Growers with narrow, steep vine rows want a small unmanned machine that draws a light implement between the vines without packing the soil as a tractor does. The buyer is a small builder of vineyard machinery, which will sell the machine to growers and contractors who do their own repairs. It needs a battery-electric tracked robot platform.

The robot works outdoors at up to 40 °C, in dust, wet grass and mud, over ruts and stones, and turns on the spot at the end of a row. Implements have a drawbar tongue up to 35 mm thick, with an eye for a 20 mm pin, 200 mm above the ground. A bystander must be able to stop the robot at once without relying on software, and it must then hold itself on the slope. It must be possible to push or tow a dead robot away. The growers' chargers suit 51.2 V packs.

The maker has a general machine-building shop, with suppliers for casting, moulding, forging, machining, sheet work, printing, coating and electronics.

| Need | Target or limit |
|---|---|
| Volume | 20 a year |
| Length, width, height | at most 1,450, 1,550, 1,050 mm |
| Mass with battery | at most 350 kg |
| Load on the hitch | 50 kg |
| Drawbar pull, level ground | 1,500 N |
| Slope, up, down and across, with hitch load | 30° |
| Top speed | at least 3 km/h |
| Rated drive power | 3 kW |
| Work on one charge, mean pull 500 N at 3 km/h | 6 h |
| Mean ground pressure with hitch load | at most 12 kPa |
| Clearance between the tracks | at least 110 mm |
| Protection of the electrics | IP44 |

---

**What the slope and the hitch ask for**

I budget 315 kg: track units 105, battery 62, chassis 60, drives 55, shell 15, electronics 13 and hitch 5. With 50 kg on the hitch the robot weighs 3,580 N. A 30° climb takes 1,790 N, plus about 310 N of rolling resistance at an assumed 10 %, so 2,100 N. Full pull on the level takes 1,500 + 358 = 1,858 N. The climb therefore sizes the drives. For ruts I take 3 g vertically.

**Raised sprockets**

A long, low track with its sprocket at one end is simple. With a sprocket of 165 mm radius, a 10 mm belt and 20.5 mm bars, however, its axle lies only 196 mm up. The drive's 198 mm flange would then hang 97 mm above the ground, under the 110 mm limit. I raise the sprocket to 445 mm and run the belt in a triangle over two 190 mm idlers and four 134 mm road wheels, all in pairs.

The road wheels span 465 mm. Two 380 mm belts then give 3,580 / (2 × 0.465 × 0.38) = 10.1 kPa. A 280 mm belt would give 13.7 kPa and fail. Against a track spacing of 1,020 mm, this short contact length also makes turning on the spot easy.

**Drives end to end across the chassis**

Reducer, motor, brake and encoder make a train 271 mm long. Outboard of the tracks, two of them would bring the width past 1,900 mm. Inboard, they lie end to end on the sprocket axis with 18 mm between them.

The belt's pitch radius on the sprocket is 170 mm, so the climb needs 2,100 × 0.170 / 2 = 179 N m a side. A 4.8 N m motor through 50:1 at about 90 % gives 215 N m. I allow 400 N m for short peaks; the reducer is rated at 260 and 520 N m. At 3,000 rpm the sprocket makes one turn a second: 15 lugs × 71 mm = 1.07 m/s, or 3.8 km/h.

The spring-applied brake holds 5 × 50 = 250 N m, against 152 N m needed on the slope. One of 10 N m would hold 500 N m, but could stop the robot so hard on a steep descent that it pitches over. A latching lever behind frees both brakes through Bowden cables, so a dead robot can be moved.

**Carrying the wheel load**

At 3 g each side carries 130 kg × 9.81 × 3 = 3.8 kN at the belt's middle, 225 mm outboard of the chassis plate. That makes 860 N m. A turned aluminium housing with two 30209 taper bearings, back to back, passes it to a 10 mm steel plate welded between the rails.

The track hangs on four M10 studs. Its axle runs in a 6209 and a 6207 ball bearing in the track frame. I estimate 660 N m at the axle's 45 mm shoulder when working across a 30° slope, or 74 MPa of rotating bending. The shoulder's 1 mm fillet about doubles that locally, so the fatigue life must be worked out, then tested.

**Keeping the body level**

With only two track units, a free pitch axis would let the body fall on its nose, because the centre of mass lies an estimated 100 mm ahead of the sprockets. A rod between rubber washers ties each unit to the chassis, 245 mm below the axis. The drive's short peak of 400 N m, in reverse, gives 400 / 0.245 = 1.63 kN; the brake's 250 N m in an emergency stop gives less. The body's overhang adds up to 0.63 kN, or 1.9 kN at 3 g, so 3.5 kN in all.

The rod's arm is 20 mm plate, welded to a solid foot and not to the 3 mm wall of the beam. Where it meets the foot it is 48 mm high: 3,530 N × 105 mm / 3,200 mm³ = 116 MPa.

**The battery ahead of the drives**

One 51.2 V, 135 Ah pack holds 6.9 kWh. The mean duty takes 858 N × 0.83 m/s / 0.8, plus 130 W for electronics, or 1.0 kW. Six hours need 6.1 kWh. A second pack would bring the robot to about 375 kg, over the limit.

The pack lies low in front of the drives. With hitch load and full pull, the ground reaction then acts about 130 mm ahead of the last road wheel. With the pack as far behind the drives, about 40 mm would be left.

**Making twenty a year**

Tools for castings or large mouldings don't suit this volume. The chassis is 40 × 40 × 3 mm steel tube, sawn and welded, with laser-cut plates. The track frame has a 60 mm square beam and two bent tube legs, which pass outboard of the sprocket. Both bearing seats are bored in one set-up after welding, since welding would pull them out of line.

Sprockets are routed from 30 mm PA6 plate, and steel sleeves take the screws' clamping force. Belly plate and covers are 5052 aluminium. The deck is 5 mm aluminium, so that it also cools the motor controllers.

The shell is the one piece with its own forming tool. It is vacuum formed from 6 mm ASA sheet over a raised tool, so it needs draft and thins toward its skirts. Six rubber mounts carry it. Hub housings and tension blocks are anodised, and steel weldments are powder coated with seats and threads masked.

**What to buy**

Wheels with sealed 6204 bearings, caps and backing washers come as track-kit spares, which growers can replace. Belts, motors, reducers, brakes, encoders, controllers, the battery, the isolator and the sealed control box are also bought.

**Power, stopping and air**

The battery's 25 mm² leads leave through the front cover, loop under the nose and rise to the deck, the positive one to a 125 A fuse. Isolator and contactor follow, then an 80 A fuse for each controller; a motor draws about 33 A rated and 61 A at peak. The stop button opens the supplies of contactor coil and brakes directly, so no software is involved.

Cables enter the bay through split frames whose windows pass the plugs. At the rated point the drives take 3.4 kW and deliver 2.7 kW. Two fans moving 140 m³/h carry the 0.7 kW off with about 15 K of warming.

**Assembly and repair**

The chassis is welded and coated first. Each drive is built on the bench and pushed in from outside. The slack belt is laid round the bare track frame and the wheels slide on, the front idlers last, with the tensioner back; it has 40 mm of travel. The finished track goes onto its studs, and its link is bolted to the chassis.

Battery, deck and wiring follow, then the end covers. The shell comes last, on four screws from outboard and two from below, with one plug reached from behind.

**Check against the brief**

- Length: met, about 1,280 of 1,450 mm.
- Width: met, 1,404 of 1,550 mm over the hub caps' screw heads.
- Height: met, 912 of 1,050 mm at the stop button.
- Mass: met on the estimate of 315 of 350 kg; to be weighed.
- Hitch load and pull: met on ground with a grip of at least 1,858 / 3,580 = 0.52. The clevis takes a 35 mm tongue and a 20 mm pin at 200 mm. Full pull is not available on a 30° climb.
- Slope: drive torque and brakes are sufficient; grip of at least 0.68, balance on the climb with the hitch load, and working across are to be tested. For the balance, the loaded centre of mass must first be worked out to lie lower than about 370 mm. **Descending at full speed is missed.** I estimate that with 10 N m brakes an emergency stop on good grip would pitch the robot over at 30°. It should stay up at 1.8 km/h, or on 25° at full speed, so the controllers are to hold it to 1.8 km/h on descents steeper than 20°, which the computer's IMU senses. The buyer must still be asked whether that speed will do. Since a safe stop may not hang on software, the 5 N m brakes also soften it, with half the torque. Their stop is still to be worked out. Before release, stops from full speed at 30°, with the robot tethered and its hitch unloaded, must prove that it then stays up, or the brakes must engage in steps.
- Stop: to be tested. It needs no software, but whether a bystander can reach the only button, 700 mm in from either side, isn't shown; if not, more buttons must be added at the edges.
- Speed: met, 3.8 km/h against 3.
- Drive power: met, 2 × 1.5 = 3 kW at the motors' shafts.
- Six hours: to be tested, since soft soil may exceed the assumed rolling resistance; above about 13 % a larger pack is needed.
- Ground pressure: met, 10.1 of 12 kPa.
- Clearance: met, 132 mm against 110, under the tow eyes, the lowest point.
- IP44 and 40 °C: to be tested. The bay then reaches about 55 °C, for which motors and battery must be rated. Sealant fills the 4 mm slot between belly plate and lower hitch plate, which would otherwise let spray into the bay.
- Supply and volume: 51.2 V met; every process suits 20 a year.

The link arm's welds are the other weak spot, and a sufficient life is not yet secured. I estimate stress ranges of 80 MPa at the arm and 107 MPa at the foot on rough ground. Such fillet welds are classed at 80 MPa or less for two million cycles, so the joint must be strengthened before release, and a fatigue test must then show its life. The arm's thickness, the size of the welds and the foot's hold on the beam have to be worked out together; the model has the unstrengthened joint.

design.py (build123d, millimetres) builds the pieces and their assembly, and ends with product, the parts list, where each made piece names the folder of its shop programs. Its other words: bodies: what moves as one, the first standing still; joins: how the copies of a body hold; joints: a tree, each at 0 in the pose drawn; stops: copies that meet at the end of a range; couples: gears, screws, belts and cables; rolls: how it runs on the floor; cables: drawn only; order: each copy with the way it comes from, and how far; show: about six seconds of the product at work; along: threaded on before the wire is fixed; bends: pressed aside as the other moves; carries: the load of its use; yearly: how many are made in a year; spec: the ratings, loads, sizes and flows of such a product; drives: what moves each axis; tools: tool points with their payload; unit: two parts of one bought reducer or screw. Part 1 of 4:

FILE: design.py
"""Tracked electric field robot. x runs from the nose to the tail, zero under the sprocket axis; the left track lies at -y."""
import math
from functools import cache

from build123d import *


LEFT, RIGHT = -1, 1
SIDES = (LEFT, RIGHT)
UP = (Align.CENTER, Align.CENTER, Align.MIN)
DOWN = (Align.CENTER, Align.CENTER, Align.MAX)
CLEAR = {3: 3.4, 4: 4.5, 5: 5.5, 6: 6.6, 8: 9, 10: 11, 12: 13.5, 16: 17.5}  # clearance holes
PITCH = {3: 0.5, 4: 0.7, 5: 0.8, 6: 1, 8: 1.25, 10: 1.5, 12: 1.75, 16: 2}
LEAD_IN = 0.8
PRESS_IN_ALUMINIUM = 0.095  # T7: the taper bearings' cups stay tight when the reducer warms the housing

# ---- Tracks
TRACK_Y, AXLE_Z = 510, 445
BELT_W, BELT_T, BELT_PITCHES = 380, 10, 36
BAR_H, BAR_FOOT, BAR_TIP, BOSS_Y = 20.5, 18, 8, 88  # tread bars, and the bosses between their three lengths
LUG_H, LUG_FOOT, LUG_TIP, LUG_W = 18, 28, 14, 50  # drive lugs
GUIDE_Y, GUIDE_H = 111, 15  # guide teeth outside the wheels
ROAD_R, IDLER_R, TYRE_SQUEEZE = 67, 95, 0.5
ROAD_X, ROAD_Z = (-288, -107, 35, 177), BAR_H + BELT_T + ROAD_R - TYRE_SQUEEZE
FRONT_X, REAR_X, IDLER_Z = -477, 338, 145
SPROCKET_R, SPROCKET_T, SPROCKET_TEETH = 165, 30, 15
SPROCKET_RIM, SPROCKET_ARM, SPROCKET_SCREW_R, SPROCKET_BORE, SPROCKET_SINK = 120, 92, 108, 18, 5
SPROCKET_SLEEVE, SLEEVE_HOLE = (8.4, 12, SPROCKET_T - SPROCKET_SINK), 12.1  # the screws clamp steel, not the nylon

# ---- Wheels, bought with their bearings, caps and backing washers as spares of the track kit
WHEEL_Y, WHEEL_W, TYRE_T, TYRE_EDGE, WHEEL_WALL, WHEEL_RIM = 85, 28, 4, 1.5, 3, 8
WHEEL_BEARING = (20, 47, 14)  # 6204-2RS
WHEEL_HUB_D, WHEEL_HUB_Z, CAP_SEAT = 53, (-10, 17), 44
BACKING_FLANGE, BACKING_BOSS = (CAP_SEAT - 1, 2), (28, 3)  # diameter, end: the flange shuts the hub behind the bearing's seal, the boss bears on the inner ring
DRAFT = math.tan(math.radians(1))
STUB_D, STUB_SEAT, STUB_BODY, WELD_HOLE = 25, 19.98, 25.06, 25.25  # the wheels slide on; the body is pressed into a reamed hole, or welded into a drilled one
STUB_SHOULDER = WHEEL_Y - WHEEL_BEARING[2] / 2 - BACKING_BOSS[1]
STUB_END = WHEEL_Y + WHEEL_BEARING[2] / 2 - 0.3
STUB_TAP = (10, 24)
WHEEL_WASHER_T = 4

# ---- Track frame
BEAM, BEAM_WALL, BEAM_X = 60, 3, (-403, 262)
RAKE, BEAM_END = 60, (57, 112, 3)  # beam and guide strip are sawn at this angle, so that the belt's lugs meet ramps; plates close the beam
BEAM_TOP = ROAD_Z + BEAM / 2
LEG_D, LEG_WALL, LEG_BEND, LEG_Y = 50, 3, 100, 620
FOOT_L, FOOT_MITRE = 46, 36  # the legs stand on blocks that are cut at this angle both ways
FRONT_FOOT_X, REAR_FOOT_X = -300, 255
CHEEK_T, CHEEK_X = 5, (-314, 205)  # the front and the rear cheeks end there on the beam
BLOCK_X, BLOCK_W, BLOCK_H = (-502, -340), 59.5, 40  # tension block, faced to suit the welded cheeks
TENSION = (-14, 26)  # its travel from where it stands, toward the tail
CLAMP_X, CLAMP_Z = FRONT_X + IDLER_R + 16, BEAM_TOP + BLOCK_H / 2  # a socket passes behind the idlers' rims
JACK_HEAD, JACK_NUT = 7.5, 6
STRIP, STRIP_X = (ROAD_X[-1] - ROAD_X[0], 40, 12), (ROAD_X[-1] + ROAD_X[0]) / 2  # the guide strip's running face and its thickness
STRIP_SINK, STRIP_SCREWS = 20, [80 * (k - 2.5) for k in range(6)]
HOUSING_Y, HOUSING_L, HOUSING_D, HOUSING_FLAT, FLAT_L = 545, 147, 96, 40, 60
MAIN_BEARING, AXLE_BEARING, AXLE_BEARING_Z = (45, 85, 19), (35, 72, 17), (14, 113)  # 6209 inboard and 6207 outboard, from the housing's inner end
MAIN_BEARING_END, MAIN_CORNER = AXLE_BEARING_Z[0] + MAIN_BEARING[2], 1.1
AXLE_SEAL, SEAL_SEAT, AXLE_SHIM = (60, 90, 8), 9, (35.1, 45, 1)  # the shim is picked to leave the circlip 0.1 of play at most
BORE_CLIP_T, BORE_GROOVE = 2.5, (75, 2.65)  # DIN 472
CAP_T, CAP_SPIGOT, CAP_PCD, CAP_TAP, ORING_Z = 8, 9, 84, (4, 12), -4.5
ORING_GROOVE, CAP_RECESS = (67.2, 4), ((56, -1), (68, CAP_T - 2))
SPIDER_T, SPIDER_R, SPIDER_ARM, SPIDER_SEAT, WELD_BEVEL = 10, 85, (122, 40), 70, 4
LINK_Y, LINK_Z, LINK_ARM_X, LINK_ARM_T, ANCHOR_X = 375, 200, FRONT_FOOT_X + 22, 20, 60  # anti-rotation link
LINK_RUBBER, LINK_SQUEEZE, LINK_WASHER, LINK_ROD, ROD_END_L, ROD_END_W = 10, 1.2, (17, 50, 3), 350, 64, 21
ANCHOR_W, ANCHOR_T, ANCHOR_GAP = 100, 5, ROD_END_W + 0.2  # a pair of lugs holds the rod end in double shear

# ---- Drives, measured outward from the reducer's face
DRIVE_Y = 280
HUB_SPIGOT, HUB_FLANGE, HUB_BARREL = (149.9, 10), (198, 25), (115, 145)  # diameter, end
HUB_PCD, HUB_BORE = 176, 74
TAPER, TAPER_CONE, TAPER_CUP, TAPER_Z = (45, 85, 20.75), 19, 16, (18, 130)  # 30209; the backs of the two cones
SHIM = (45.2, 55, 1)  # between the cones, beside their spacer; picked for 0.02 to 0.06 of end play, with the wheel hub tight on the outer cone
CONE_SPACER = (45.3, 55, TAPER_Z[1] - TAPER_Z[0] - 2 * TAPER_CONE - SHIM[2])
SHOULDER_Z = TAPER_Z[1] - 1  # the seat ends inside the outer cone
HUB_SEAL = (70, 90, 10)
SHAFT_END, SHAFT_Z, SHAFT_COLLAR, SHAFT_TAP = 40, (-48, 184), (55, 6), (16, 32)
KEY, KEY_DEPTH, KEY_Z = (12, 8, 50), (5, 3.3), (-21, 157)  # DIN 6885; depths in shaft and hub
WHEEL_HUB_L, WHEEL_HUB_BORE_L, WHEEL_FLANGE, PILOT_D = 75, 55, (158, 15), 56
STUD_PCD, STUD_L = 137, 40  # quad wheel pattern 4 x 137, M10
END_WASHER_T = 12
STUD_FACE_Y = DRIVE_Y + TAPER_Z[1] + WHEEL_HUB_L
REDUCER_D, REDUCER_L, REDUCER_PILOT, REDUCER_PCD, REDUCER_TAP, RATIO = 120, 100, (110, 6), 135, (5, 13), 50
MOTOR_L, MOTOR_PCD, EAR_T, FIN_ROOT, FIN_PITCH = 110, 134, 10, 104, 9
BRAKE_D, BRAKE_L, BRAKE_PCD, ENCODER_L, ENCODER_PCD = 103, 43, 90, 18, 58
RELEASE_R, RELEASE_SWING = 68, 10  # a Bowden cable pulls each brake's release stirrup at this radius and through this angle

TUBE, TUBE_WALL = 40, 3
CHASSIS_X, CHASSIS_Y, CHASSIS_Z = (-500, 260), 290, (180, 580)
RAIL_Y = CHASSIS_Y - TUBE / 2
END_X = (CHASSIS_X[0] + TUBE / 2, CHASSIS_X[1] - TUBE / 2)
LOW_Z, HIGH_Z = CHASSIS_Z[0] + TUBE / 2, CHASSIS_Z[1] - TUBE / 2
FLOOR_Z, ROOF_Z = CHASSIS_Z[0] + TUBE, CHASSIS_Z[1] - TUBE
MID_X, MID_Z = sum(CHASSIS_X) / 2, sum(CHASSIS_Z) / 2
RAIL_SCREWS_X = [MID_X + 200 * k for k in (-1.5, -0.5, 0.5, 1.5)]
POST_SCREWS_Z = (MID_Z - 120, MID_Z, MID_Z + 120)
HOOP_SCREW_Y, STRAP_SCREW_Y, END_SCREW_Y = 70, 234, 120
RIVET_NUT, KEY_WAY = (9, 12, 5, 12), 12  # M6: hole, countersink, start and end of its thread as set; the hole that lets an M6 head through a wall
PLATE_L, PLATE_T, PLATE_SCREWS = 270, 10, [(x, z) for x in (-120, 120) for z in POST_SCREWS_Z[::2]]
BELLY_T, COVER_T, END_COVER_T, DECK_T, PLUG_HOLE = 3, 1.5, 3, 5, 14
GASKET_T, GASKET_SQUEEZE = 2, 0.6  # closed-cell foam
END_COVER_Z = (CHASSIS_Z[0] + 4, CHASSIS_Z[1])
FRONT_COVER_X, TAIL_X = (x + s * (GASKET_T - GASKET_SQUEEZE + END_COVER_T) for x, s in zip(CHASSIS_X, SIDES))  # the end covers' outer faces
DECK_Z = CHASSIS_Z[1] + DECK_T
BATTERY, BATTERY_X, BEARER_X = (340, 420, 260), -270, (-390, -150)
TRAY_T, TRAY_LIP, STRAP_T, STRAP_W = 3, 28, 3, 40
STRAP_PAD, STRAP_PAD_Y, PAD_SQUEEZE = (STRAP_W, 40, 5), 180, 1.5
STRAP_H = BATTERY[2] + STRAP_PAD[2] - PAD_SQUEEZE
TRAY_PAD, TRAY_PAD_Y, TRAY_PAD_SQUEEZE = (40, 20, 5), 150, 1  # rubber between the tray's lips and the battery
BATTERY_Z = FLOOR_Z + TRAY_T
POLES_AT = (-150, 400)  # y, z between the battery's minus and plus
POLES = [(POLES_AT[0] + s * 20, POLES_AT[1]) for s in SIDES]
ISOLATOR_AT, SOCKET_AT, LEVER_AT, OUTLETS_AT = (-190, 480), (-100, 480), (0, 490), [(s * 165, 320) for s in SIDES]  # y, z in the rear cover
LEVER_PIVOT, LEVER_SWING, LEVER_BOSS, LEVER_HOLES = 36, 90, 24, [(s * 23, z) for s in SIDES for z in (-55, 35)]
CLINCH = {4: (5.4, 7.9), 5: (6.4, 8.7)}  # self-clinching nuts in the end covers: hole and body
VENT, VENT_WINDOW, VENT_PITCH = 150, 125, 135  # filter fans and outlet filters: flange, cut-out and screws
JAW_T, HITCH_X, HITCH_BOLT_Y, HITCH_PIN_D, HITCH_PIN_L = 10, 370, 50, 20, 78
TOW_Y, TOW_GAP, TOW_EYE = 200, 30, (-660, 160)
LOOP_AT, LOOP_TURN, LOOP_R, LOOP_WRAP, TIED_LEADS = (-650, -256, 320), -20, 92, 66, 12.5  # the heavy leads hang side by side under the nose: middle, heading, radius and half the wrap of the red one
TIES_AT = (12, 58)  # degrees from the loop's lowest point

# ---- Shell: x, z of the ridge; x, y, z of the shoulder, of the valley beside it and of the fender's edge
SHELL_NET = [
    (-826, 320, -820, 70, 320, -796, 150, 320, -786, 212, 320),
    (-816, 400, -809, 85, 400, -779, 160, 400, -748, 312, 402),
    (-797, 495, -786, 118, 495, -732, 198, 472, -698, 398, 470),
    (-764, 592, -748, 160, 587, -652, 258, 528, -624, 484, 520),
    (-698, 680, -678, 200, 672, -552, 302, 582, -544, 542, 569),
    (-590, 760, -572, 232, 748, -458, 310, 634, -458, 557, 624),
    (-456, 824, -444, 252, 812, -372, 302, 679, -372, 565, 679),
    (-335, 864, -325, 258, 858, -292, 298, 727, -292, 568, 727),
    (-288, 870, -288, 258, 870, -215, 298, 773, -215, 569, 773),
    (-226, 870, -226, 258, 870, -140, 300, 811, -140, 570, 811),
    (-100, 870, -100, 258, 870, -50, 302, 832, -50, 570, 832),
    (35, 870, 35, 258, 870, 50, 302, 836, 50, 570, 836),
    (120, 870, 120, 258, 870, 135, 302, 822, 135, 570, 822),
    (185, 852, 180, 258, 848, 200, 302, 772, 200, 570, 772),
    (250, 760, 245, 258, 750, 253, 302, 682, 253, 570, 682),
    (320, 610, 315, 258, 600, 308, 302, 545, 308, 570, 545),
]
SHELL_WALL, SHELL_TOP, SHELL_LIP, SHELL_TAIL, SHELL_Y = 3.5, SHELL_NET[10][1], 360, 279, 579
RIM_ROLL = Vector(-0.2, 0.45, -0.87)  # the way the edge is rolled down
TRIM_TILT = 30  # the nose's two edges are trimmed square to a plane that leans so far
TRIM = [(-560, 125), (-433, 338), (-281, 494), (-225, 533), (-159, 560), (-28, 574), (110, 581)]  # three arcs in that plane
RIBS, RIB_R, RIB_H = ((-552, 88), (-572, 88), (-592, 64), (-611, 36)), 20, 1.8  # x, length
PLINTH_X, PLINTH, PLINTH_H, PLINTH_SLOPE = -724, (150, 94, 42), 2, 30
INSERT, INSERT_BOW, INSERT_SHIFT, INSERT_BED, INSERT_SCREWS, INSERT_TAP = (124, 82, 12), (4, 8), 6, 0.2, (-35, 35), (4, 7)
PANEL, PANEL_X, PANEL_T, PANEL_MARGIN = (175, 220), -112, 2, 22
PANEL_Z = SHELL_TOP + GASKET_T - GASKET_SQUEEZE
PANEL_SCREWS = [(a * (PANEL[0] - PANEL_MARGIN) / 2, b * (PANEL[1] - PANEL_MARGIN) / 2) for a in SIDES for b in SIDES]
CONTROL_Y, CONTROL_HOLE = {"start": -58, "stop": 0, "key": 58}, 22.3  # IEC 60947-5-1, 22 mm
PILOT_AT, PILOT_HOLE = (-515, -398), 16.5
LAMP, LAMP_RISE, LAMP_SCREW_Y, BRACKET_T, BRACKET_W, LAMP_LEAD_X = (50, 132, 40), 42, 32, 3, 24, -165
HOOP, HOOP_WALL, HOOP_BEND, HOOP_X, HOOP_Z, HOOP_KNEE, HOOP_SLOPE, HOOP_END = 30, 2, 90, (-215, 170), 680, 150, 35, 495
MOUNT_Y, MOUNT_H, PAD = 445, 30, (50, 90)  # rubber mounts under bonded pads
HOOP_PLATE, SHOE_T = (28, 26, 6), 3  # a shoe under each mount hooks over the hoop's tapped end plate, and is screwed to it from outboard
SHOE_Y, SHOE_SCREW_Z = HOOP_END + HOOP_PLATE[2], HOOP_Z - 1
PAD_Z = HOOP_Z + HOOP / 2 + SHOE_T + MOUNT_H
NOSE_MOUNT, NOSE_PAD, NOSE_T = (-600, 340, 480), (50, 70), 5  # two more mounts carry the nose, on brackets from the front posts
NOSE_PAD_Z = NOSE_MOUNT[2] + MOUNT_H
LEAD_CLIP, LEAD_CLIPS_AT = (16, 8), [(LAMP_LEAD_X, -370), (LAMP_LEAD_X, 370), (-450, -350)]  # base, and how far below the shell the lead runs; they keep the leads off the tracks

# ---- Electrics on the deck. Length, width, height; places as x, y, or x, y and a turn; screws through the feet
FOOT_T, FOOT_REACH = 4, 13
CONTROLLER, CONTROLLER_AT = (160, 120, 55), [(-355, s * 180) for s in SIDES]
FUSE, FUSE_AT = (90, 36, 36), (-385, 18)
FUSE_BLOCK, FUSE_BLOCK_AT = (120, 70, 40), (-345, -70)
CONVERTER, CONVERTER_AT = (110, 72, 40), (-350, 78)
CONTACTOR, CONTACTOR_AT = (60, 60, 70), (115, 200, 90)
SERVICE_X = 208  # behind the rear hoop, where a hand reaches in under the shell's tail
SMALL_FUSE, SMALL_FUSE_AT = (20, 30, 40), (SERVICE_X, 120, 90)
CHARGE_FUSE, CHARGE_FUSE_AT = (44, 30, 40), (SERVICE_X, 195, 90)
SHELL_SOCKET, SHELL_SOCKET_AT, SHELL_PLUG_H = (60, 36, 30), (SERVICE_X, -130, 90), 25
LEAD_CLAMP, LEAD_Y = (30, 36, 22), 10  # DIN 3015-3, for the two heavy leads
FANS_AT = [(0, s * 175) for s in SIDES]  # over the motors
ENTRY, ENTRY_WINDOW = (74, 50, 17), (70, 36)  # split frames: a lead's plug passes the window, and the frame is closed round the lead
DRIVE_ENTRY_AT, REAR_ENTRY_AT = [(-135, s * 200, s * 90) for s in SIDES], (115, -200, 90)
DRIVE_LEADS = {"encoder": (-25, 0, 5), "brake": (-10, 0, 6), "phases": (7, 0, 12), "Hall": (25, 0, 6)}  # x, y in the frame, and diameter
REAR_LEADS = {"to isolator": (-25, 0, 12), "from isolator": (-9, 0, 12), "charge plus": (6, 0, 8), "charge minus": (18, 0, 8), "lever": (29, 0, 5)}
BATTERY_LEADS = {"minus": (POLES[0][0] - POLES_AT[0], 0, 12), "plus": (POLES[1][0] - POLES_AT[0], 0, 12), "BMS": (0, 12, 6)}
BOX, BOX_X, BOX_WALL, BOX_BOSS_H, LID_H = (310, 180, 74), -22, 3, 5, 6
BOX_POST, BOX_SOCKET_Z, SOCKET_THREAD, SOCKET_FLANGE, BOX_PLUG = 12, 60, (16, 1.5), 4, (19, 45)
LID_SCREWS = [(a * (BOX[0] / 2 - 8), s * (BOX[1] / 2 - 8)) for a in SIDES for s in SIDES]
CARRIER, CARRIER_SCREWS = (274, 166, 3), [(a * 125, s * 77) for a in SIDES for s in SIDES]  # the box's mounting plate
CARRIER_Z = DECK_Z + BOX_WALL + BOX_BOSS_H + CARRIER[2]
COMPUTER, COMPUTER_X, ANTENNA_X = (70, 130, 36), -108, 70  # the antenna stands clear of the metal top panel
BOARD, BOARD_X, BOARD_RISE, BOARD_T = (170, 140), 30, 10, 1.6
BOARD_SCREWS, BOARD_HOLE = [(x, s * (BOARD[1] / 2 - 6)) for x in (6 - BOARD[0] / 2, 6, BOARD[0] / 2 - 6) for s in SIDES], 3.2
BOARD_Z, HOST_PLUG_X = CARRIER_Z + BOARD_RISE, -75
# The box's keyed sockets, from left to right in its front and in its rear wall; for each, the place of its plug on the board
BOX_ENDS = ({"left brake": (-10, -60), "left controller": (-45, -60), "battery": (25, 60), "supply": (60, 60), "right controller": (-45, 60), "right brake": (-10, 60)},
            {"left fan": (77, -48), "shell": (25, -60), "lever": (77, -20), "contactor": (77, 0), "right fan": (77, 48)})
BOARD_PLUGS = BOX_ENDS[0] | BOX_ENDS[1]
ENTRY_HOLE = 12


def on_deck(at, z=DECK_Z):
    return Pos(at[0], at[1], z) * Rot(0, 0, sum(at[2:]))


def feet(size, at=(0, 0)):
    """Where the screws go through a unit's foot plate: two, or four if it is wide."""
    across = (size[1] / 2 - 10, 10 - size[1] / 2) if size[1] > 70 else (0,)
    return [tuple((on_deck(at) * Pos(s * (size[0] / 2 + 7), y)).position)[:2] for s in SIDES for y in across]


def vent_screws(*places):
    return [(x + a * VENT_PITCH / 2, y + b * VENT_PITCH / 2) for x, y in places for a in SIDES for b in SIDES]


DECK_ENTRIES = [*DRIVE_ENTRY_AT, REAR_ENTRY_AT]
DECK_UNITS = [*((CONTROLLER, at) for at in CONTROLLER_AT), (FUSE, FUSE_AT), (FUSE_BLOCK, FUSE_BLOCK_AT), (CONTACTOR, CONTACTOR_AT), (CONVERTER, CONVERTER_AT), (SHELL_SOCKET, SHELL_SOCKET_AT),
              (SMALL_FUSE, SMALL_FUSE_AT), (CHARGE_FUSE, CHARGE_FUSE_AT), (BOX, (BOX_X, 0)), *((ENTRY, at) for at in DECK_ENTRIES)]
UNIT_SCREWS = [p for size, at in DECK_UNITS for p in feet(size, at)] + vent_screws(*FANS_AT)
COMPUTER_SCREWS = feet(COMPUTER, (COMPUTER_X, 0))
BOARD_POSTS = [(BOARD_X + x, y) for x, y in BOARD_SCREWS]
DECK_SCREWS = [(x, s * RAIL_Y) for x in RAIL_SCREWS_X for s in SIDES] + [(x, s * STRAP_SCREW_Y) for x in END_X for s in SIDES]
CLAMP_SCREW = (END_X[0], 0)
HOOP_SCREWS = [(x, s * HOOP_SCREW_Y) for x in HOOP_X for s in SIDES]
BELLY_SCREWS = [*DECK_SCREWS, CLAMP_SCREW]
STRAP_SCREWS = [(x, s * STRAP_SCREW_Y) for x in BEARER_X for s in SIDES]
BELLY_PLUGS = [*STRAP_SCREWS, (sum(BEARER_X) / 2, 0), (0, 0)]  # under the battery's screws, and two drains
SIDE_SCREWS = [(x, z) for x in END_X for z in POST_SCREWS_Z]
LEVER_SCREWS = [(LEVER_AT[0] + y, LEVER_AT[1] + z) for y, z in LEVER_HOLES]
NOSE_SCREWS = [(END_X[0], z) for z in POST_SCREWS_Z[1:]]
END_SCREWS = [(s * RAIL_Y, z) for s in SIDES for z in POST_SCREWS_Z] + [(s * END_SCREW_Y, z) for s in SIDES for z in (LOW_Z, HIGH_Z)]


# ================================================================ Features

def stack(z, *steps, mode=Mode.ADD):
    """Cylinders along z, one after the other from z on: (diameter, end)."""
    for d, end in steps:
        with Locations((0, 0, min(z, end))):
            Cylinder(d / 2, abs(end - z), align=UP, mode=mode)
        z = end


def bore(z, *steps):
    stack(z, *steps, mode=Mode.SUBTRACT)


def rims(part, *which):
    """The round edges about z with the given (diameter, z)."""
    return [e for e in part.edges().filter_by(GeomType.CIRCLE) for d, z in which if abs(e.radius - d / 2) < 1e-3 and (e.arc_center - Vector(0, 0, z)).length < 1e-3]


def holes(places, d, depth):
    """Holes down from each place, along its own -z."""
    with Locations(*places):
        Cylinder(d / 2, depth, align=DOWN, mode=Mode.SUBTRACT)


def drill_depth(d, depth):
    """A blind tapped hole is drilled three pitches deeper than its thread."""
    return depth + 3 * PITCH[d]


def tapped(places, d, depth):
    holes(places, d, depth)
    holes(places, d - PITCH[d], drill_depth(d, depth))


def rivet_holes(places, wall):
    """Countersunk for rivet nuts that lie flush."""
    with Locations(*places):
        CounterSinkHole(RIVET_NUT[0] / 2, RIVET_NUT[1] / 2, wall, 90)


def circle(pcd, count, start=0):
    return [(pcd / 2 * math.cos(a), pcd / 2 * math.sin(a)) for a in (math.radians(start + 360 * k / count) for k in range(count))]


def facing(point, way):
    """A place whose z points the given way."""
    return Plane(point, z_dir=way).location


def on_face(points, z, way=1):
    return [facing((x, y, z), (0, 0, way)) for x, y in points]


def pierce(points, d):
    """Round holes in the sketch in hand."""
    with Locations(*points):
        Circle(d / 2, mode=Mode.SUBTRACT)


def turned(*points):
    """A ring or disc about z from its half section: (radius, z), or (radius, z, fillet) at a round corner."""
    with BuildSketch(Plane.XZ) as section:
        Polygon(*(p[:2] for p in points), align=None)
        for r, z, size in (p for p in points if len(p) == 3):
            fillet(section.vertices().sort_by_distance((r, z))[0], size)
    revolve(section.sketch, Axis.Z)


def square_tube(size, wall, plane):
    with BuildSketch(plane) as section:
        RectangleRounded(size, size, 2 * wall)
        RectangleRounded(size - 2 * wall, size - 2 * wall, wall, mode=Mode.SUBTRACT)
    return section.sketch


def channel(plane, outside, high, t, wide):
    """A U of sheet with an inner radius of one thickness, drawn in plane and wide across it."""
    with BuildSketch(plane) as section:
        Rectangle(outside, high, align=(Align.CENTER, Align.MIN))
        fillet(section.vertices().group_by(Axis.Y)[0], 2 * t)
        with Locations((0, t)):
            RectangleRounded(outside - 2 * t, 2 * high, t, align=(Align.CENTER, Align.MIN), mode=Mode.SUBTRACT)
    extrude(section.sketch, wide / 2, both=True)


# ================================================================ Belt and wheels

@cache
def belt_runs():
    """The belt's pitch line round the wheels: for each its centre, radius, the angle at which its wrap starts, the angle of the wrap, and the straight run after it."""
    idler, road = IDLER_R - TYRE_SQUEEZE, ROAD_R - TYRE_SQUEEZE
    wheels = [(Vector(x, z), r + BELT_T / 2) for x, z, r in ((FRONT_X, IDLER_Z, idler), (ROAD_X[0], ROAD_Z, road), (ROAD_X[-1], ROAD_Z, road), (REAR_X, IDLER_Z, idler), (0, AXLE_Z, SPROCKET_R))]
    pairs = [(b - a, r - s) for (a, r), (b, s) in zip(wheels, wheels[1:] + wheels[:1])]
    leaves = [math.atan2(d.Y, d.X) - math.acos(step / d.length) for d, step in pairs]
    return [(centre, r, leaves[k - 1], (leaves[k] - leaves[k - 1]) % math.tau, math.sqrt(d.length**2 - step**2)) for k, ((centre, r), (d, step)) in enumerate(zip(wheels, pairs))]


def belt_length():
    return sum(r * wrap + run for _, r, _, wrap, run in belt_runs())


def on_belt(s):
    """The place s along the pitch line: x along the belt, z outward."""
    s %= belt_length()
    for centre, r, start, wrap, run in belt_runs():
        if s <= r * wrap + run:
            angle, beyond = start + min(s / r, wrap), max(s - r * wrap, 0)
            out, along = Vector(math.cos(angle), 0, math.sin(angle)), Vector(-math.sin(angle), 0, math.cos(angle))
            return Plane(Vector(centre.X, 0, centre.Y) + out * r + along * beyond, along, out).location
        s -= r * wrap + run


def belt_outline(offset):
    ends = [[centre + Vector(math.cos(start + wrap * f), math.sin(start + wrap * f)) * (r + offset) for f in (0, 0.5, 1)] for centre, r, start, wrap, _ in belt_runs()]
    with BuildSketch(Plane.XZ) as outline:
        with BuildLine():
            for arc, following in zip(ends, ends[1:] + ends[:1]):
                ThreePointArc(*arc)
                Line(arc[2], following[0])
        make_face()
    return outline.sketch


def tread_block(x, y, foot, tip, high):
    """A tapered block on the belt's outside, or with a negative height on its inside; foot and tip are (along, across)."""
    way = math.copysign(1, high)
    with BuildPart() as block:
        for size, z in ((foot, way * (BELT_T / 2 - 2)), (tip, way * BELT_T / 2 + high)):
            with BuildSketch(Plane.XY.offset(z)):
                with Locations((x, y)):
                    Rectangle(*size)
        loft(ruled=True)
    return block.part


def make_belt():
    pitch, outer = belt_length() / BELT_PITCHES, BELT_W / 2 - BOSS_Y - 20
    blocks = [tread_block(0, 0, (BAR_FOOT, 2 * BOSS_Y - 36), (BAR_TIP, 2 * BOSS_Y - 48), BAR_H), tread_block(0, 0, (LUG_FOOT, LUG_W), (LUG_TIP, LUG_W - 6), -LUG_H)]
    for s in SIDES:
        blocks += [tread_block(0, s * (BOSS_Y + 18 + outer / 2), (BAR_FOOT, outer), (BAR_TIP, outer - 26), BAR_H - 3), tread_block(0, s * BOSS_Y, (32, 30), (20, 20), BAR_H)]
    teeth = [tread_block(0, s * GUIDE_Y, (22, 18), (10, 12), -GUIDE_H) for s in SIDES]
    rod = tread_block(0, 0, (26, BELT_W - 6), (16, BELT_W - 12), 2)  # the ridge over a cross rod, between two bars
    _, r, start, wrap, run = belt_runs()[-1]
    gap = math.radians(hub_angle() - 8 * 360 / SPROCKET_TEETH)  # a lug sits in the sprocket's top gap
    first = belt_length() - run - r * wrap + r * ((gap - start) % math.tau)
    with BuildPart() as belt:
        extrude(belt_outline(BELT_T / 2), BELT_W / 2, both=True)
        extrude(belt_outline(-BELT_T / 2), BELT_W / 2, both=True, mode=Mode.SUBTRACT)
        add([b.moved(on_belt(first + pitch * (k + half))) for k in range(BELT_PITCHES) for half, row in ((0, teeth + blocks), (0.5, teeth + [rod])) for b in row], clean=False)
    return belt.part


def wheel_rib(start, end, wide):
    """A rib on a wheel's outer face, with its draft."""
    a, b, high = Vector(*start), Vector(*end), WHEEL_W / 2 - 1
    with BuildPart() as rib:
        with BuildSketch(Plane((a + b) / 2, b - a, (0, 0, 1))):
            Rectangle((b - a).length, wide)
        extrude(amount=high, taper=1)
    return rib.part


def wheel_core(radius, ribs, wide):
    """With its bearing's outer ring, balls and seals; the web lies at z = 0."""
    rim, half, hub, seat = radius - TYRE_T, WHEEL_W / 2, WHEEL_HUB_D / 2, CAP_SEAT / 2
    (back, front), lean = WHEEL_HUB_Z, half * DRAFT
    seal, side = race(WHEEL_BEARING) / 2 + 0.05, WHEEL_BEARING[2] / 2
    with BuildPart() as core:
        turned((rim, 0), (rim - lean, half), (rim - WHEEL_RIM + lean, half, 1), (rim - WHEEL_RIM, 0, 1), (hub + front * DRAFT, 0, 1), (hub, front),
               (seat + 0.5, front), (seat, front - 0.5), (seat, side), (seal, side), (seal, -side), (seat, -side), (seat, back), (hub, back), (hub + 0.2, -WHEEL_WALL, 1),
               (rim - WHEEL_WALL, -WHEEL_WALL, 1), (rim - WHEEL_WALL + lean, -half), (rim - lean, -half))
        add([wheel_rib(*r, wide) for r in ribs])
    return core.part


def make_road_wheel_core():
    return wheel_core(ROAD_R, zip(circle(WHEEL_HUB_D - 2, 12), circle(2 * (ROAD_R - TYRE_T) - WHEEL_RIM, 12)), 3)


def make_idler_core():
    return wheel_core(IDLER_R, [rib for s in SIDES for rib in zip(circle(WHEEL_HUB_D - 2, 8, s * 10), circle(2 * (IDLER_R - TYRE_T) - WHEEL_RIM, 8, s * 15))], 5)


def tyre(radius):
    rim, half = radius - TYRE_T, WHEEL_W / 2
    with BuildPart() as band:
        turned((rim, 0), (rim - half * DRAFT, half), (radius - TYRE_EDGE, half), (radius, half - TYRE_EDGE), (radius, TYRE_EDGE - half), (radius - TYRE_EDGE, -half), (rim - half * DRAFT, -half))
    return band.part


def make_road_wheel_tyre():
    return tyre(ROAD_R)


def make_idler_tyre():
    return tyre(IDLER_R)


def make_wheel_cap():
    """A soft shallow cone; the bead on its skirt is squeezed by 0.4 in the hub. z = 0 lies on the hub's face."""
    seat, skirt, edge = CAP_SEAT / 2, CAP_SEAT / 2 + 0.04, WHEEL_HUB_D / 2
    with BuildPart() as cap:
        turned((0, 4.5), (13, 4.5), (edge - 1, 2), (edge - 0.05, 1.2), (edge, 0), (skirt, 0), (skirt, -1.6), (seat + 0.4, -2.4), (seat, -3.2), (seat - 0.4, -6), (seat - 1.8, -6),
               (seat - 1.9, 1.1, 0.8), (12.5, 2.5), (0, 2.5))
    return cap.part


def make_backing_washer():
    with BuildPart() as washer:
        stack(0, BACKING_FLANGE, BACKING_BOSS)
        bore(0, (WHEEL_BEARING[0] + 0.2, BACKING_BOSS[1]))
        chamfer(rims(washer, (WHEEL_BEARING[0] + 0.2, 0)), 0.4)
    return washer.part


def make_wheel_axle():
    with BuildPart() as axle:
        stack(-STUB_END, (STUB_SEAT, -STUB_SHOULDER), (STUB_BODY, STUB_SHOULDER), (STUB_SEAT, STUB_END))
        for d, z, size in ((STUB_SEAT, STUB_END, 0.5), (STUB_BODY, STUB_SHOULDER, 0.3)):
            chamfer(rims(axle, (d, -z), (d, z)), size)
        tapped([facing((0, 0, s * STUB_END), (0, 0, s)) for s in SIDES], *STUB_TAP)
    return axle.part


# ================================================================ Track frame

def leg_path(front):
    """Start, knee and end of a leg's centre line, in the right track; the knee lies beside the housing."""
    slope = math.tan(math.radians(FOOT_MITRE))
    end = Vector(FRONT_FOOT_X + FOOT_L, TRACK_Y, BEAM_TOP + BEAM / 2) if front else Vector(REAR_FOOT_X, TRACK_Y, BEAM_TOP + FOOT_L)
    knee = end + (Vector(1, slope, slope) if front else Vector(-slope, slope, 1)) * ((LEG_Y - TRACK_Y) / slope)
    hub = Vector(0, LEG_Y, AXLE_Z)
    return hub + (knee - hub).normalized() * HOUSING_FLAT, knee, end


def leg_angle(front):
    knee = leg_path(front)[1]
    return math.degrees(math.atan2(knee.Z - AXLE_Z, knee.X)) % 360


def hub_angle():
    """Midway between the legs, where a socket reaches the lowest wheel nut."""
    return (leg_angle(True) + leg_angle(False)) / 2


def leg_sizes(front):
    """From the start to the knee, the bend's angle, and from the knee to the end."""
    start, knee, end = leg_path(front)
    return (knee - start).length, (knee - start).get_angle(end - knee), (end - knee).length


def leg(front):
    upper, angle, lower = leg_sizes(front)
    with BuildPart() as tube:
        with BuildLine() as path:
            FilletPolyline((0, 0), (upper, 0), (upper + lower * math.cos(math.radians(angle)), lower * math.sin(math.radians(angle))), radius=LEG_BEND)
        with BuildSketch(Plane.YZ):
            Circle(LEG_D / 2)
            Circle(LEG_D / 2 - LEG_WALL, mode=Mode.SUBTRACT)
        sweep(path=path.wire())
    return tube.part


def make_front_leg():
    return leg(True)


def make_rear_leg():
    return leg(False)


JACK_TAP = (12, FOOT_L + 8)


def make_leg_foot():
    """Front and rear feet are alike; in a front foot the tapped hole takes the jack bolt."""
    slope = math.tan(math.radians(FOOT_MITRE))
    with BuildPart() as foot:
        Box(BEAM, BEAM, 2 * FOOT_L, align=UP)
        split(bisect_by=Plane((0, 0, FOOT_L), z_dir=(slope, slope, 1)), keep=Keep.BOTTOM)
        bore(0, JACK_TAP)
    return foot.part


RAKE_RUN = math.tan(math.radians(RAKE))


def beam_ends():
    """The planes of the beam's two raked ends, which face away from it and down."""
    return [Plane((x, 0, 0), (0, 1, 0), (s, 0, -RAKE_RUN)) for x, s in zip(BEAM_X, SIDES)]


def make_beam_end():
    with BuildPart() as plate:
        with BuildSketch():
            RectangleRounded(*BEAM_END[:2], 4)
        extrude(amount=BEAM_END[2])
    return plate.part


def make_track_beam():
    with BuildPart() as beam:
        extrude(square_tube(BEAM, BEAM_WALL, Plane.YZ.offset(BEAM_X[0] - BEAM)), BEAM_X[1] - BEAM_X[0] + 2 * BEAM)
        for end in beam_ends():
            split(bisect_by=end, keep=Keep.BOTTOM)
        holes([facing((x, BEAM / 2, 0), (0, 1, 0)) for x in ROAD_X], WELD_HOLE, BEAM)
        rivet_holes(on_face([(STRIP_X + x, 0) for x in STRIP_SCREWS], -BEAM / 2, -1), BEAM_WALL)
    return beam.part


def make_guide_strip():
    """z = 0 is its running face, which reaches from the first road wheel to the last."""
    (length, width, thick), ramp = STRIP, STRIP[2] * RAKE_RUN
    with BuildPart() as strip:
        with BuildSketch(Plane.XZ):
            Polygon((length / 2, 0), (-length / 2, 0), (-length / 2 - ramp, -thick), (length / 2 + ramp, -thick), align=None)
        extrude(amount=width / 2, both=True)
        with Locations(*[(x, 0, 0) for x in STRIP_SCREWS]):
            CounterSinkHole(CLEAR[6] / 2, STRIP_SINK / 2, STRIP[2], 90)
    return strip.part


def make_front_cheek():
    """Guides the front axle in its slot, and is drawn against the tension block by the clamp bolt; it is low beside the jack bolt, for a spanner."""
    low, high, waist, slot = ROAD_Z - 12 - IDLER_Z, 42, BEAM_TOP + 10 - IDLER_Z, STUB_D + 0.6
    front, clamp, back = TENSION[0] - 16, CLAMP_X - FRONT_X, CHEEK_X[0] - FRONT_X
    with BuildPart() as cheek:
        with BuildSketch() as flat:
            Polygon((front, -40), (30, low), (back, low), (back, waist), (clamp + 30, waist), (clamp + 12, high), (front, high), align=None)
            fillet(flat.vertices(), 8)
            with Locations((TENSION[1] + 2 - 40, 0)):
                SlotCenterToCenter(80, slot, mode=Mode.SUBTRACT)
            pierce([(clamp, CLAMP_Z - IDLER_Z)], 10.5)
        extrude(amount=CHEEK_T / 2, both=True)
    return cheek.part


def make_rear_cheek():
    front, low = CHEEK_X[1] - REAR_X, ROAD_Z - 20 - IDLER_Z
    with BuildPart() as cheek:
        with BuildSketch() as flat:
            Polygon((front, low), (front + 45, low), (28, -24), (28, 28), (-30, 28), (front, -5), align=None)
            fillet(flat.vertices(), 14)
            pierce([(0, 0)], STUB_BODY + 0.3)
        extrude(amount=CHEEK_T / 2, both=True)
    return cheek.part


CLAMP_SLOT = (CLAMP_X - FRONT_X - sum(TENSION) / 2, TENSION[1] - TENSION[0] + 10, 10.4)  # middle, length, width: its ends are the stops


def make_tension_block():
    with BuildPart() as block:
        with BuildSketch():
            with Locations((BLOCK_X[0] - FRONT_X, BEAM_TOP - IDLER_Z)):
                Rectangle(BLOCK_X[1] - BLOCK_X[0], BLOCK_H, align=(Align.MIN, Align.MIN))
            pierce([(0, 0)], STUB_D)
            with Locations((CLAMP_SLOT[0], CLAMP_Z - IDLER_Z)):
                SlotOverall(*CLAMP_SLOT[1:], mode=Mode.SUBTRACT)
        extrude(amount=BLOCK_W / 2, both=True)
    return block.part


def make_link_arm():
    """Reaches over the first road wheel, stands against the solid front foot and hooks over its top; x points outboard from the link's hole."""
    side, top = TRACK_Y - BEAM / 2 - LINK_Y, BEAM_TOP + BEAM - LINK_Z
    with BuildPart() as arm:
        with BuildSketch() as flat:
            Polygon((-32, -26), (side - 37, -26), (side, top - 48), (side, top), (side + 10, top), (side + 10, top + 18), (25, 32), (-32, 32), align=None)
            fillet([v for v in flat.vertices() if v.X < side - 1], 20)
            pierce([(0, 0)], CLEAR[16])
            pierce([(side, top)], 4)  # clears the foot's edge
        extrude(amount=LINK_ARM_T / 2, both=True)
    return arm.part


def make_link_rubber():
    return ring(16.5, LINK_WASHER[1], LINK_RUBBER)


def flat_angles():
    half = (leg_angle(False) - leg_angle(True)) / 2
    return -half, half


MAIN_SEAT, AXLE_SEAT = (size[1] - 0.01 for size in (MAIN_BEARING, AXLE_BEARING))  # K7: two circlips locate the outer bearing, and the inner one is pushed in up to the spacer
MAIN_SEAT_END = MAIN_BEARING_END + 1
BORE_CLIP_Z = (AXLE_BEARING_Z[1] - BORE_CLIP_T, AXLE_BEARING_Z[1] + AXLE_BEARING[2])
BORE_GROOVE_Z = (AXLE_BEARING_Z[1] - BORE_GROOVE[1], BORE_CLIP_Z[1])


def make_axle_housing(stock=0):
    """stock: what the bore keeps a side until the frame is welded."""
    main, seat = MAIN_SEAT - 2 * stock, AXLE_SEAT - 2 * stock
    with BuildPart() as housing:
        stack(0, (HOUSING_D, HOUSING_L))
        bore(0, (AXLE_SEAL[1], SEAL_SEAT), (main, MAIN_SEAT_END), (seat, HOUSING_L))
        chamfer(rims(housing, (main, SEAL_SEAT), (seat, MAIN_SEAT_END), (seat, HOUSING_L)), LEAD_IN + stock)
        chamfer(rims(housing, (AXLE_SEAL[1], 0), (HOUSING_D, 0), (HOUSING_D, HOUSING_L)), LEAD_IN)
        for z in BORE_GROOVE_Z:
            bore(z, (BORE_GROOVE[0], z + BORE_GROOVE[1]))
        with Locations(*[Rot(0, 0, a) * Pos(HOUSING_FLAT, 0, LEG_Y - HOUSING_Y) for a in flat_angles()]):
            Box(HOUSING_D, HOUSING_D, FLAT_L, align=(Align.MIN, Align.CENTER, Align.CENTER), mode=Mode.SUBTRACT)  # seats of the legs
        tapped(on_face(circle(CAP_PCD, 6), HOUSING_L), *CAP_TAP)
    return housing.part


def make_hub_cap():
    """z = 0 lies on the housing's end; the spigot carries an O-ring 67 x 3."""
    spigot = AXLE_BEARING[1] - 0.1
    with BuildPart() as cap:
        stack(-CAP_SPIGOT, (spigot, ORING_Z - ORING_GROOVE[1] / 2), (ORING_GROOVE[0], ORING_Z + ORING_GROOVE[1] / 2), (spigot, 0), (HOUSING_D, CAP_T))
        bore(-CAP_SPIGOT, CAP_RECESS[0])
        chamfer(rims(cap, (spigot, -CAP_SPIGOT)), LEAD_IN)
        chamfer(rims(cap, (HOUSING_D, CAP_T)), 1.5)
        bore(CAP_T, CAP_RECESS[1])
        holes(on_face(circle(CAP_PCD, 6), CAP_T), CLEAR[4], CAP_T)
    return cap.part


AXLE_SHOULDER = HOUSING_Y + AXLE_BEARING_Z[0] - STUD_FACE_Y
CIRCLIP_Z = HOUSING_Y + AXLE_BEARING_Z[1] + AXLE_BEARING[2] + AXLE_SHIM[2] - STUD_FACE_Y
AXLE_ENDS, AXLE_COLLAR, CIRCLIP_GROOVE = (-7, CIRCLIP_Z + 6), (76, SPIDER_T + 12), (33, 1.6)  # DIN 471
AXLE_FILLET, SHOULDER_FILLET, BOLT_RECESS = 5, 1, (32, 4)  # the recess takes the hub bolt's head
AXLE_TAPER = (AXLE_SHOULDER + MAIN_BEARING[2] + 6, 60)  # start and length, between the two seats
AXLE_FITS = [size[0] + 0.015 for size in (MAIN_BEARING, AXLE_BEARING)]  # ground to m5: the inner rings turn under their load


def make_main_axle():
    """z = 0 lies on the wheel hub's face, and the spigot centres in the hub. The spider is welded on both sides: in the bevel, and round the collar."""
    (main, seat), (low, high) = AXLE_FITS, AXLE_ENDS
    with BuildPart() as axle:
        stack(low, (PILOT_D - 0.1, 0), (SPIDER_SEAT, SPIDER_T), AXLE_COLLAR, (AXLE_SEAL[0], AXLE_SHOULDER), (main, AXLE_TAPER[0]), (seat, CIRCLIP_Z),
              (CIRCLIP_GROOVE[0], CIRCLIP_Z + CIRCLIP_GROOVE[1]), (seat, high))
        with Locations((0, 0, AXLE_TAPER[0])):
            Cone(main / 2, seat / 2, AXLE_TAPER[1], align=UP)
        bore(low, BOLT_RECESS)
        chamfer(rims(axle, (PILOT_D - 0.1, low), AXLE_COLLAR, (seat, high)), LEAD_IN)
        chamfer(rims(axle, (SPIDER_SEAT, 0)), WELD_BEVEL)
        chamfer(rims(axle, (AXLE_SEAL[0], AXLE_SHOULDER)), 2.5)
        fillet(rims(axle, (AXLE_SEAL[0], AXLE_COLLAR[1])), AXLE_FILLET)
        fillet(rims(axle, (main, AXLE_SHOULDER)), SHOULDER_FILLET)
    return axle.part


SPACER, SPACER_NOSE = (45.3, 55, AXLE_BEARING_Z[1] - MAIN_BEARING_END), (35.3, 45, 8)  # bore, face, length


def spacer(inside, outside, length):
    with BuildPart() as sleeve:
        add(ring(inside, outside, length))
        chamfer(rims(sleeve, (inside, 0), (inside, length)), 0.5)
    return sleeve.part


def make_bearing_spacer():
    """Its nose bears on the inner ring of the smaller, outer bearing."""
    (inside, outside, length), (nose_bore, nose_face, nose) = SPACER, SPACER_NOSE
    with BuildPart() as sleeve:
        stack(0, (outside, length))
        bore(0, (inside, length - nose), (nose_bore, length))
        chamfer(rims(sleeve, (outside, length)), (outside - nose_face) / 2)
        chamfer(rims(sleeve, (inside, 0), (nose_bore, length - nose), (nose_bore, length)), LEAD_IN)
    return sleeve.part


def make_spider(stock=0):
    """stock: what the face toward the wheel hub keeps until the axle is welded in."""
    with BuildPart() as spider:
        with BuildSketch(Plane.XY.offset(-stock)) as flat:
            Circle(SPIDER_R)
            for turn in (0, 90):
                RectangleRounded(2 * SPIDER_ARM[0], SPIDER_ARM[1], 12, rotation=turn)
            fillet([v for v in flat.vertices() if abs(math.hypot(v.X, v.Y) - SPIDER_R) < 0.01], 10)
            pierce([(0, 0)], SPIDER_SEAT + 0.2)
            pierce(circle(STUD_PCD, 4), CLEAR[10])
            pierce(circle(2 * SPROCKET_SCREW_R, 4), 8)
        extrude(amount=SPIDER_T + stock)
    return spider.part


def sprocket_outline():
    with BuildSketch() as outline:
        Circle(SPROCKET_R)
        with PolarLocations(SPROCKET_R, SPROCKET_TEETH):
            Polygon((5, LUG_FOOT / 2 + 6), (-LUG_H - 3, LUG_TIP / 2 + 3), (-LUG_H - 3, -LUG_TIP / 2 - 3), (5, -LUG_FOOT / 2 - 6), align=None, mode=Mode.SUBTRACT)
        fillet(outline.vertices(), 6)
    return outline.sketch


def sprocket_window():
    with BuildSketch() as window:
        Circle(SPROCKET_RIM)
        with PolarLocations(SPROCKET_ARM, 4):
            Rectangle(SPROCKET_RIM, 56, align=(Align.MIN, Align.CENTER), mode=Mode.SUBTRACT)
        fillet(window.vertices(), 8)
    return window.sketch


def make_sprocket():
    with BuildPart() as sprocket:
        extrude(sprocket_outline(), SPROCKET_T)
        extrude(sprocket_window(), SPROCKET_T, dir=(0, 0, 1), mode=Mode.SUBTRACT)
        with Locations(*on_face(circle(2 * SPROCKET_SCREW_R, 4), SPROCKET_T)):
            CounterBoreHole(SLEEVE_HOLE / 2, SPROCKET_BORE / 2, SPROCKET_SINK, SPROCKET_T)
    return sprocket.part


# ================================================================ Hubs

def make_hub_housing():
    cups = TAPER_Z[0] + TAPER[2], TAPER_Z[1] - TAPER[2]
    end, seat = HUB_BARREL[1], TAPER[1] - PRESS_IN_ALUMINIUM
    outer_seat = seat, end - HUB_SEAL[2] - 1
    with BuildPart() as housing:
        stack(0, HUB_SPIGOT, HUB_FLANGE, HUB_BARREL)
        bore(0, (REDUCER_PILOT[0], REDUCER_PILOT[1] + 2), (seat, cups[0]), (HUB_BORE, cups[1]), outer_seat, (HUB_SEAL[1], end))
        chamfer(rims(housing, (HUB_SPIGOT[0], 0), (REDUCER_PILOT[0], 0), (seat, REDUCER_PILOT[1] + 2), outer_seat, (HUB_FLANGE[0], HUB_SPIGOT[1]), HUB_FLANGE, HUB_BARREL, (HUB_SEAL[1], end)), LEAD_IN)
        fillet(rims(housing, (HUB_BARREL[0], HUB_FLANGE[1])), 8)
        holes(on_face(circle(HUB_PCD, 6), HUB_FLANGE[1]), CLEAR[10], HUB_FLANGE[1])
        tapped(on_face(circle(REDUCER_PCD, 8, 22.5), 0, -1), *REDUCER_TAP)
    return housing.part


def key_place(z):
    """On the floor of a keyway that opens toward +x."""
    return Plane((SHAFT_END / 2 - KEY_DEPTH[0], 0, z), (0, 0, 1), (1, 0, 0))


SHAFT_FITS = (SHAFT_END - 0.03, TAPER[0] + 0.025, SHAFT_END + 0.03)  # ground: the inner end slides into the reducer; cones and wheel hub are pressed on


def make_drive_shaft():
    inner, seat, outer = SHAFT_FITS
    with BuildPart() as shaft:
        stack(SHAFT_Z[0], (inner, SHAFT_COLLAR[1]), (SHAFT_COLLAR[0], TAPER_Z[0]), (seat, SHOULDER_Z), (outer, SHAFT_Z[1]))
        chamfer(rims(shaft, (inner, SHAFT_Z[0]), (outer, SHAFT_Z[1]), (seat, SHOULDER_Z), SHAFT_COLLAR), 0.4)
        with BuildSketch(*[key_place(z) for z in KEY_Z]):
            SlotOverall(KEY[2], KEY[0])
        extrude(amount=KEY[1], mode=Mode.SUBTRACT)
        tapped(on_face([(0, 0)], SHAFT_Z[1]), *SHAFT_TAP)
    return shaft.part


def make_cone_spacer():
    return spacer(*CONE_SPACER)

def make_wheel_hub():
    flange = WHEEL_HUB_L - WHEEL_FLANGE[1]
    with BuildPart() as hub:
        stack(0, (HUB_SEAL[0], flange), (WHEEL_FLANGE[0], WHEEL_HUB_L))
        bore(0, (SHAFT_END, WHEEL_HUB_BORE_L), (PILOT_D, WHEEL_HUB_L))
        chamfer(rims(hub, (SHAFT_END, 0), (PILOT_D, WHEEL_HUB_L), (WHEEL_FLANGE[0], flange), (WHEEL_FLANGE[0], WHEEL_HUB_L)), LEAD_IN)
        chamfer(rims(hub, (HUB_SEAL[0], 0)), 2.5)
        fillet(rims(hub, (HUB_SEAL[0], flange)), 6)
        Box(SHAFT_END / 2 + KEY_DEPTH[1], KEY[0], WHEEL_HUB_BORE_L, align=(Align.MIN, Align.CENTER, Align.MIN), mode=Mode.SUBTRACT)
        holes(on_face(circle(STUD_PCD, 4), WHEEL_HUB_L), 10, WHEEL_FLANGE[1])
    return hub.part


def make_end_washer():
    return ring(CLEAR[SHAFT_TAP[0]], PILOT_D - 2, END_WASHER_T)


# ================================================================ Chassis

RAIL_L, CROSS_L, POST_L = CHASSIS_X[1] - CHASSIS_X[0], 2 * (CHASSIS_Y - TUBE), ROOF_Z - FLOOR_Z
RAIL_TAPS = [x - MID_X for x in RAIL_SCREWS_X]
WIDE_TAPS, HOOP_TAPS, END_TAPS = ([s * y for s in SIDES] for y in (STRAP_SCREW_Y, HOOP_SCREW_Y, END_SCREW_Y))
FRONT_TAPS = [*WIDE_TAPS, 0]
HITCH_SLEEVE, HITCH_SLEEVE_HOLE = (13, 18, TUBE), 18.25
POST_TAPS = [z - MID_Z for z in POST_SCREWS_Z]


def chassis_tube(length, taps, drilled=(), side_taps=()):
    """Lies along x, with holes for rivet nuts in its top and in its +y side; drilled: (places, diameter, depth) of its other holes."""
    with BuildPart() as tube:
        extrude(square_tube(TUBE, TUBE_WALL, Plane.YZ), length / 2, both=True)
        if taps:
            rivet_holes(along_tube(taps) + along_tube(side_taps, (0, 1, 0)), TUBE_WALL)
        for places, d, depth in drilled:
            holes(places, d, depth)
    return tube.part


def along_tube(xs, way=(0, 0, 1)):
    """Places on that face of a chassis tube."""
    return [facing(Vector(x, 0, 0) + Vector(way) * TUBE / 2, way) for x in xs]


HITCH_HOLES = [(along_tube([s * HITCH_BOLT_Y for s in SIDES]), HITCH_SLEEVE_HOLE, TUBE)]
BEARER_HOLES = [(along_tube(WIDE_TAPS, (0, 0, -1)), d, depth) for d, depth in ((CLEAR[6], TUBE), (PLUG_HOLE + 4, TUBE_WALL))]


def make_rail():
    """The upper and the lower rails are alike."""
    return chassis_tube(RAIL_L, RAIL_TAPS)


def make_front_tube():
    return chassis_tube(CROSS_L, FRONT_TAPS, side_taps=END_TAPS)


def make_rear_tube():
    return chassis_tube(CROSS_L, WIDE_TAPS, side_taps=END_TAPS)


def make_hoop_tube():
    return chassis_tube(CROSS_L, HOOP_TAPS)


def make_bearer():
    """The battery slides in on two of them, and is screwed down from below."""
    return chassis_tube(CROSS_L, [], BEARER_HOLES)


def make_hitch_tube():
    return chassis_tube(CROSS_L, WIDE_TAPS, HITCH_HOLES, END_TAPS)


def make_hitch_sleeve():
    """Keeps the hitch bolt from crushing the tube."""
    return ring(*HITCH_SLEEVE)


def make_post():
    return chassis_tube(POST_L, POST_TAPS, side_taps=POST_TAPS)


def make_anchor_lug():
    """Lies level against a corner of the lower rail; the origin is its eye, and y points outboard."""
    root = CHASSIS_Y - LINK_Y
    with BuildPart() as lug:
        with BuildSketch() as flat:
            Polygon((-ANCHOR_W / 2, root), (ANCHOR_W / 2, root), (17, 24), (-17, 24), align=None)
            fillet(flat.vertices().group_by(Axis.Y)[-1], 16)
            pierce([(0, 0)], 16.3)
        extrude(amount=ANCHOR_T / 2, both=True)
    return lug.part


def make_drive_plate():
    with BuildPart() as plate:
        with BuildSketch():
            with Locations((0, MID_Z - AXLE_Z)):
                Rectangle(PLATE_L, POST_L)
            pierce([(0, 0)], HUB_SPIGOT[0] + 0.4)
            pierce(circle(HUB_PCD, 6), 10)
            pierce([(x, z - AXLE_Z) for x, z in PLATE_SCREWS], 6)
        extrude(amount=PLATE_T / 2, both=True)
    return plate.part


TOW_ROOT, TOW_LUGS_Y = 36, [s * TOW_Y + a * (TOW_GAP + JAW_T) / 2 for s in SIDES for a in SIDES]


def make_tow_lug():
    """Butts against the front cross tube; the origin is its eye."""
    x, low, high = CHASSIS_X[0] - TOW_EYE[0], *(LOW_Z - TOW_EYE[1] + s * TOW_ROOT / 2 for s in SIDES)
    with BuildPart() as lug:
        with BuildSketch() as flat:
            Polygon((-28, -28), (30, -28), (65, low), (x, low), (x, high), (0, high), (-28, 25), align=None)
            fillet([v for v in flat.vertices() if v.X < x - 1], 20)
            pierce([(0, 0)], CLEAR[16])
        extrude(amount=JAW_T / 2, both=True)
    return lug.part


TOW_SLEEVE = (17, 25, TOW_GAP - 0.2)


def make_tow_sleeve():
    """Keeps the lugs apart under the bolt, and carries the tow strap."""
    return ring(*TOW_SLEEVE)


JAW_W = 160


def make_hitch_jaw():
    """Two of them, over and under the rear cross tube, make a clevis for a 20 mm pin."""
    tube = END_X[1] - HITCH_X
    with BuildPart() as jaw:
        with BuildSketch() as flat:
            Polygon((tube - 22, -JAW_W / 2), (tube + 30, -JAW_W / 2), (34, -28), (34, 28), (tube + 30, JAW_W / 2), (tube - 22, JAW_W / 2), align=None)
            fillet(flat.vertices(), 16)
            pierce([(0, 0)], HITCH_PIN_D + 0.5)
            pierce([(tube, s * HITCH_BOLT_Y) for s in SIDES], CLEAR[12])
        extrude(amount=JAW_T)
    return jaw.part


HITCH_HEAD, CLIP_Z, CLIP_HOLE, CLIP_WIRE = (34, 12), -TUBE - 2 * JAW_T - 7, 4.5, 4


def make_hitch_pin():
    with BuildPart() as pin:
        stack(-HITCH_PIN_L, (HITCH_PIN_D, 0), HITCH_HEAD)
        chamfer(rims(pin, (HITCH_PIN_D, -HITCH_PIN_L)), 3)
        chamfer(rims(pin, HITCH_HEAD), 2)
        holes([facing((HITCH_PIN_D / 2, 0, CLIP_Z), (1, 0, 0))], CLIP_HOLE, HITCH_PIN_D)
    return pin.part


def make_belly_plate():
    with BuildPart() as plate:
        with BuildSketch():
            with Locations((MID_X, 0)):
                RectangleRounded(RAIL_L, 2 * CHASSIS_Y, 8)
            with Locations((CHASSIS_X[1], 0)):
                RectangleRounded(2 * TUBE + 12, JAW_W + 10, 8, mode=Mode.SUBTRACT)  # round the lower jaw
            pierce(BELLY_SCREWS, CLEAR[6])
            pierce(BELLY_PLUGS, PLUG_HOLE)
        extrude(amount=BELLY_T)
    return plate.part


def make_side_cover():
    """Rises between the hoops to keep the track's mud off the deck."""
    (front, back), low = CHASSIS_X, CHASSIS_Z[0]
    with BuildPart() as cover:
        with BuildSketch() as flat:
            Polygon((front, low), (back, low), (back, DECK_Z + 25), (HOOP_X[1] + 40, HOOP_Z - 30), (HOOP_X[1] - 30, HOOP_Z - 30), (80, 760), (-100, 760),
                    (HOOP_X[0] + 30, HOOP_Z - 30), (-350, HOOP_Z - 30), (front, DECK_Z - 5), align=None)
            fillet(flat.vertices(), 10)
            pierce([(0, AXLE_Z)], HUB_FLANGE[0] + 4)
            with Locations((ANCHOR_X, low)):
                RectangleRounded(ANCHOR_W + 16, 2 * (TUBE + 4), 5, mode=Mode.SUBTRACT)  # round the anchor lugs, in front of rail and drive plate
            pierce(SIDE_SCREWS + PLATE_SCREWS, CLEAR[6])
        extrude(amount=COVER_T / 2, both=True)
    return cover.part


def end_outline(front, gap):
    """What an end cover and its gasket share; they keep the gap from the tow lugs in front, and from the upper hitch jaw behind."""
    low, high = END_COVER_Z
    with BuildSketch() as outline:
        with Locations((0, (low + high) / 2)):
            RectangleRounded(2 * CHASSIS_Y, high - low, 5)
        pierce(END_SCREWS, CLEAR[6])
        with Locations(*([(y, LOW_Z) for y in TOW_LUGS_Y] if front else [(0, FLOOR_Z + JAW_T / 2)])):
            Rectangle(*(size + 2 * gap for size in ((JAW_T, TOW_ROOT) if front else (JAW_W, JAW_T))), mode=Mode.SUBTRACT)
    return outline.sketch


def windows(places, wide, high):
    """Openings in the sketch in hand."""
    with Locations(*places):
        RectangleRounded(wide, high, 4, mode=Mode.SUBTRACT)


def make_front_cover():
    with BuildPart() as cover:
        with BuildSketch():
            add(end_outline(True, 5))
            windows([POLES_AT], *ENTRY_WINDOW)
            pierce(feet(ENTRY, POLES_AT), CLINCH[4][0])
        extrude(amount=END_COVER_T)
    return cover.part


def make_rear_cover():
    with BuildPart() as cover:
        with BuildSketch():
            add(end_outline(False, 1))
            windows(OUTLETS_AT, VENT_WINDOW, VENT_WINDOW)
            pierce(vent_screws(*OUTLETS_AT), CLINCH[4][0])
            pierce(LEVER_SCREWS, CLINCH[5][0])
            for at, d in ((ISOLATOR_AT, 22.3), (SOCKET_AT, 30.3), (LEVER_AT, LEVER_BOSS + 0.3)):
                pierce([at], d)
        extrude(amount=END_COVER_T)
    return cover.part
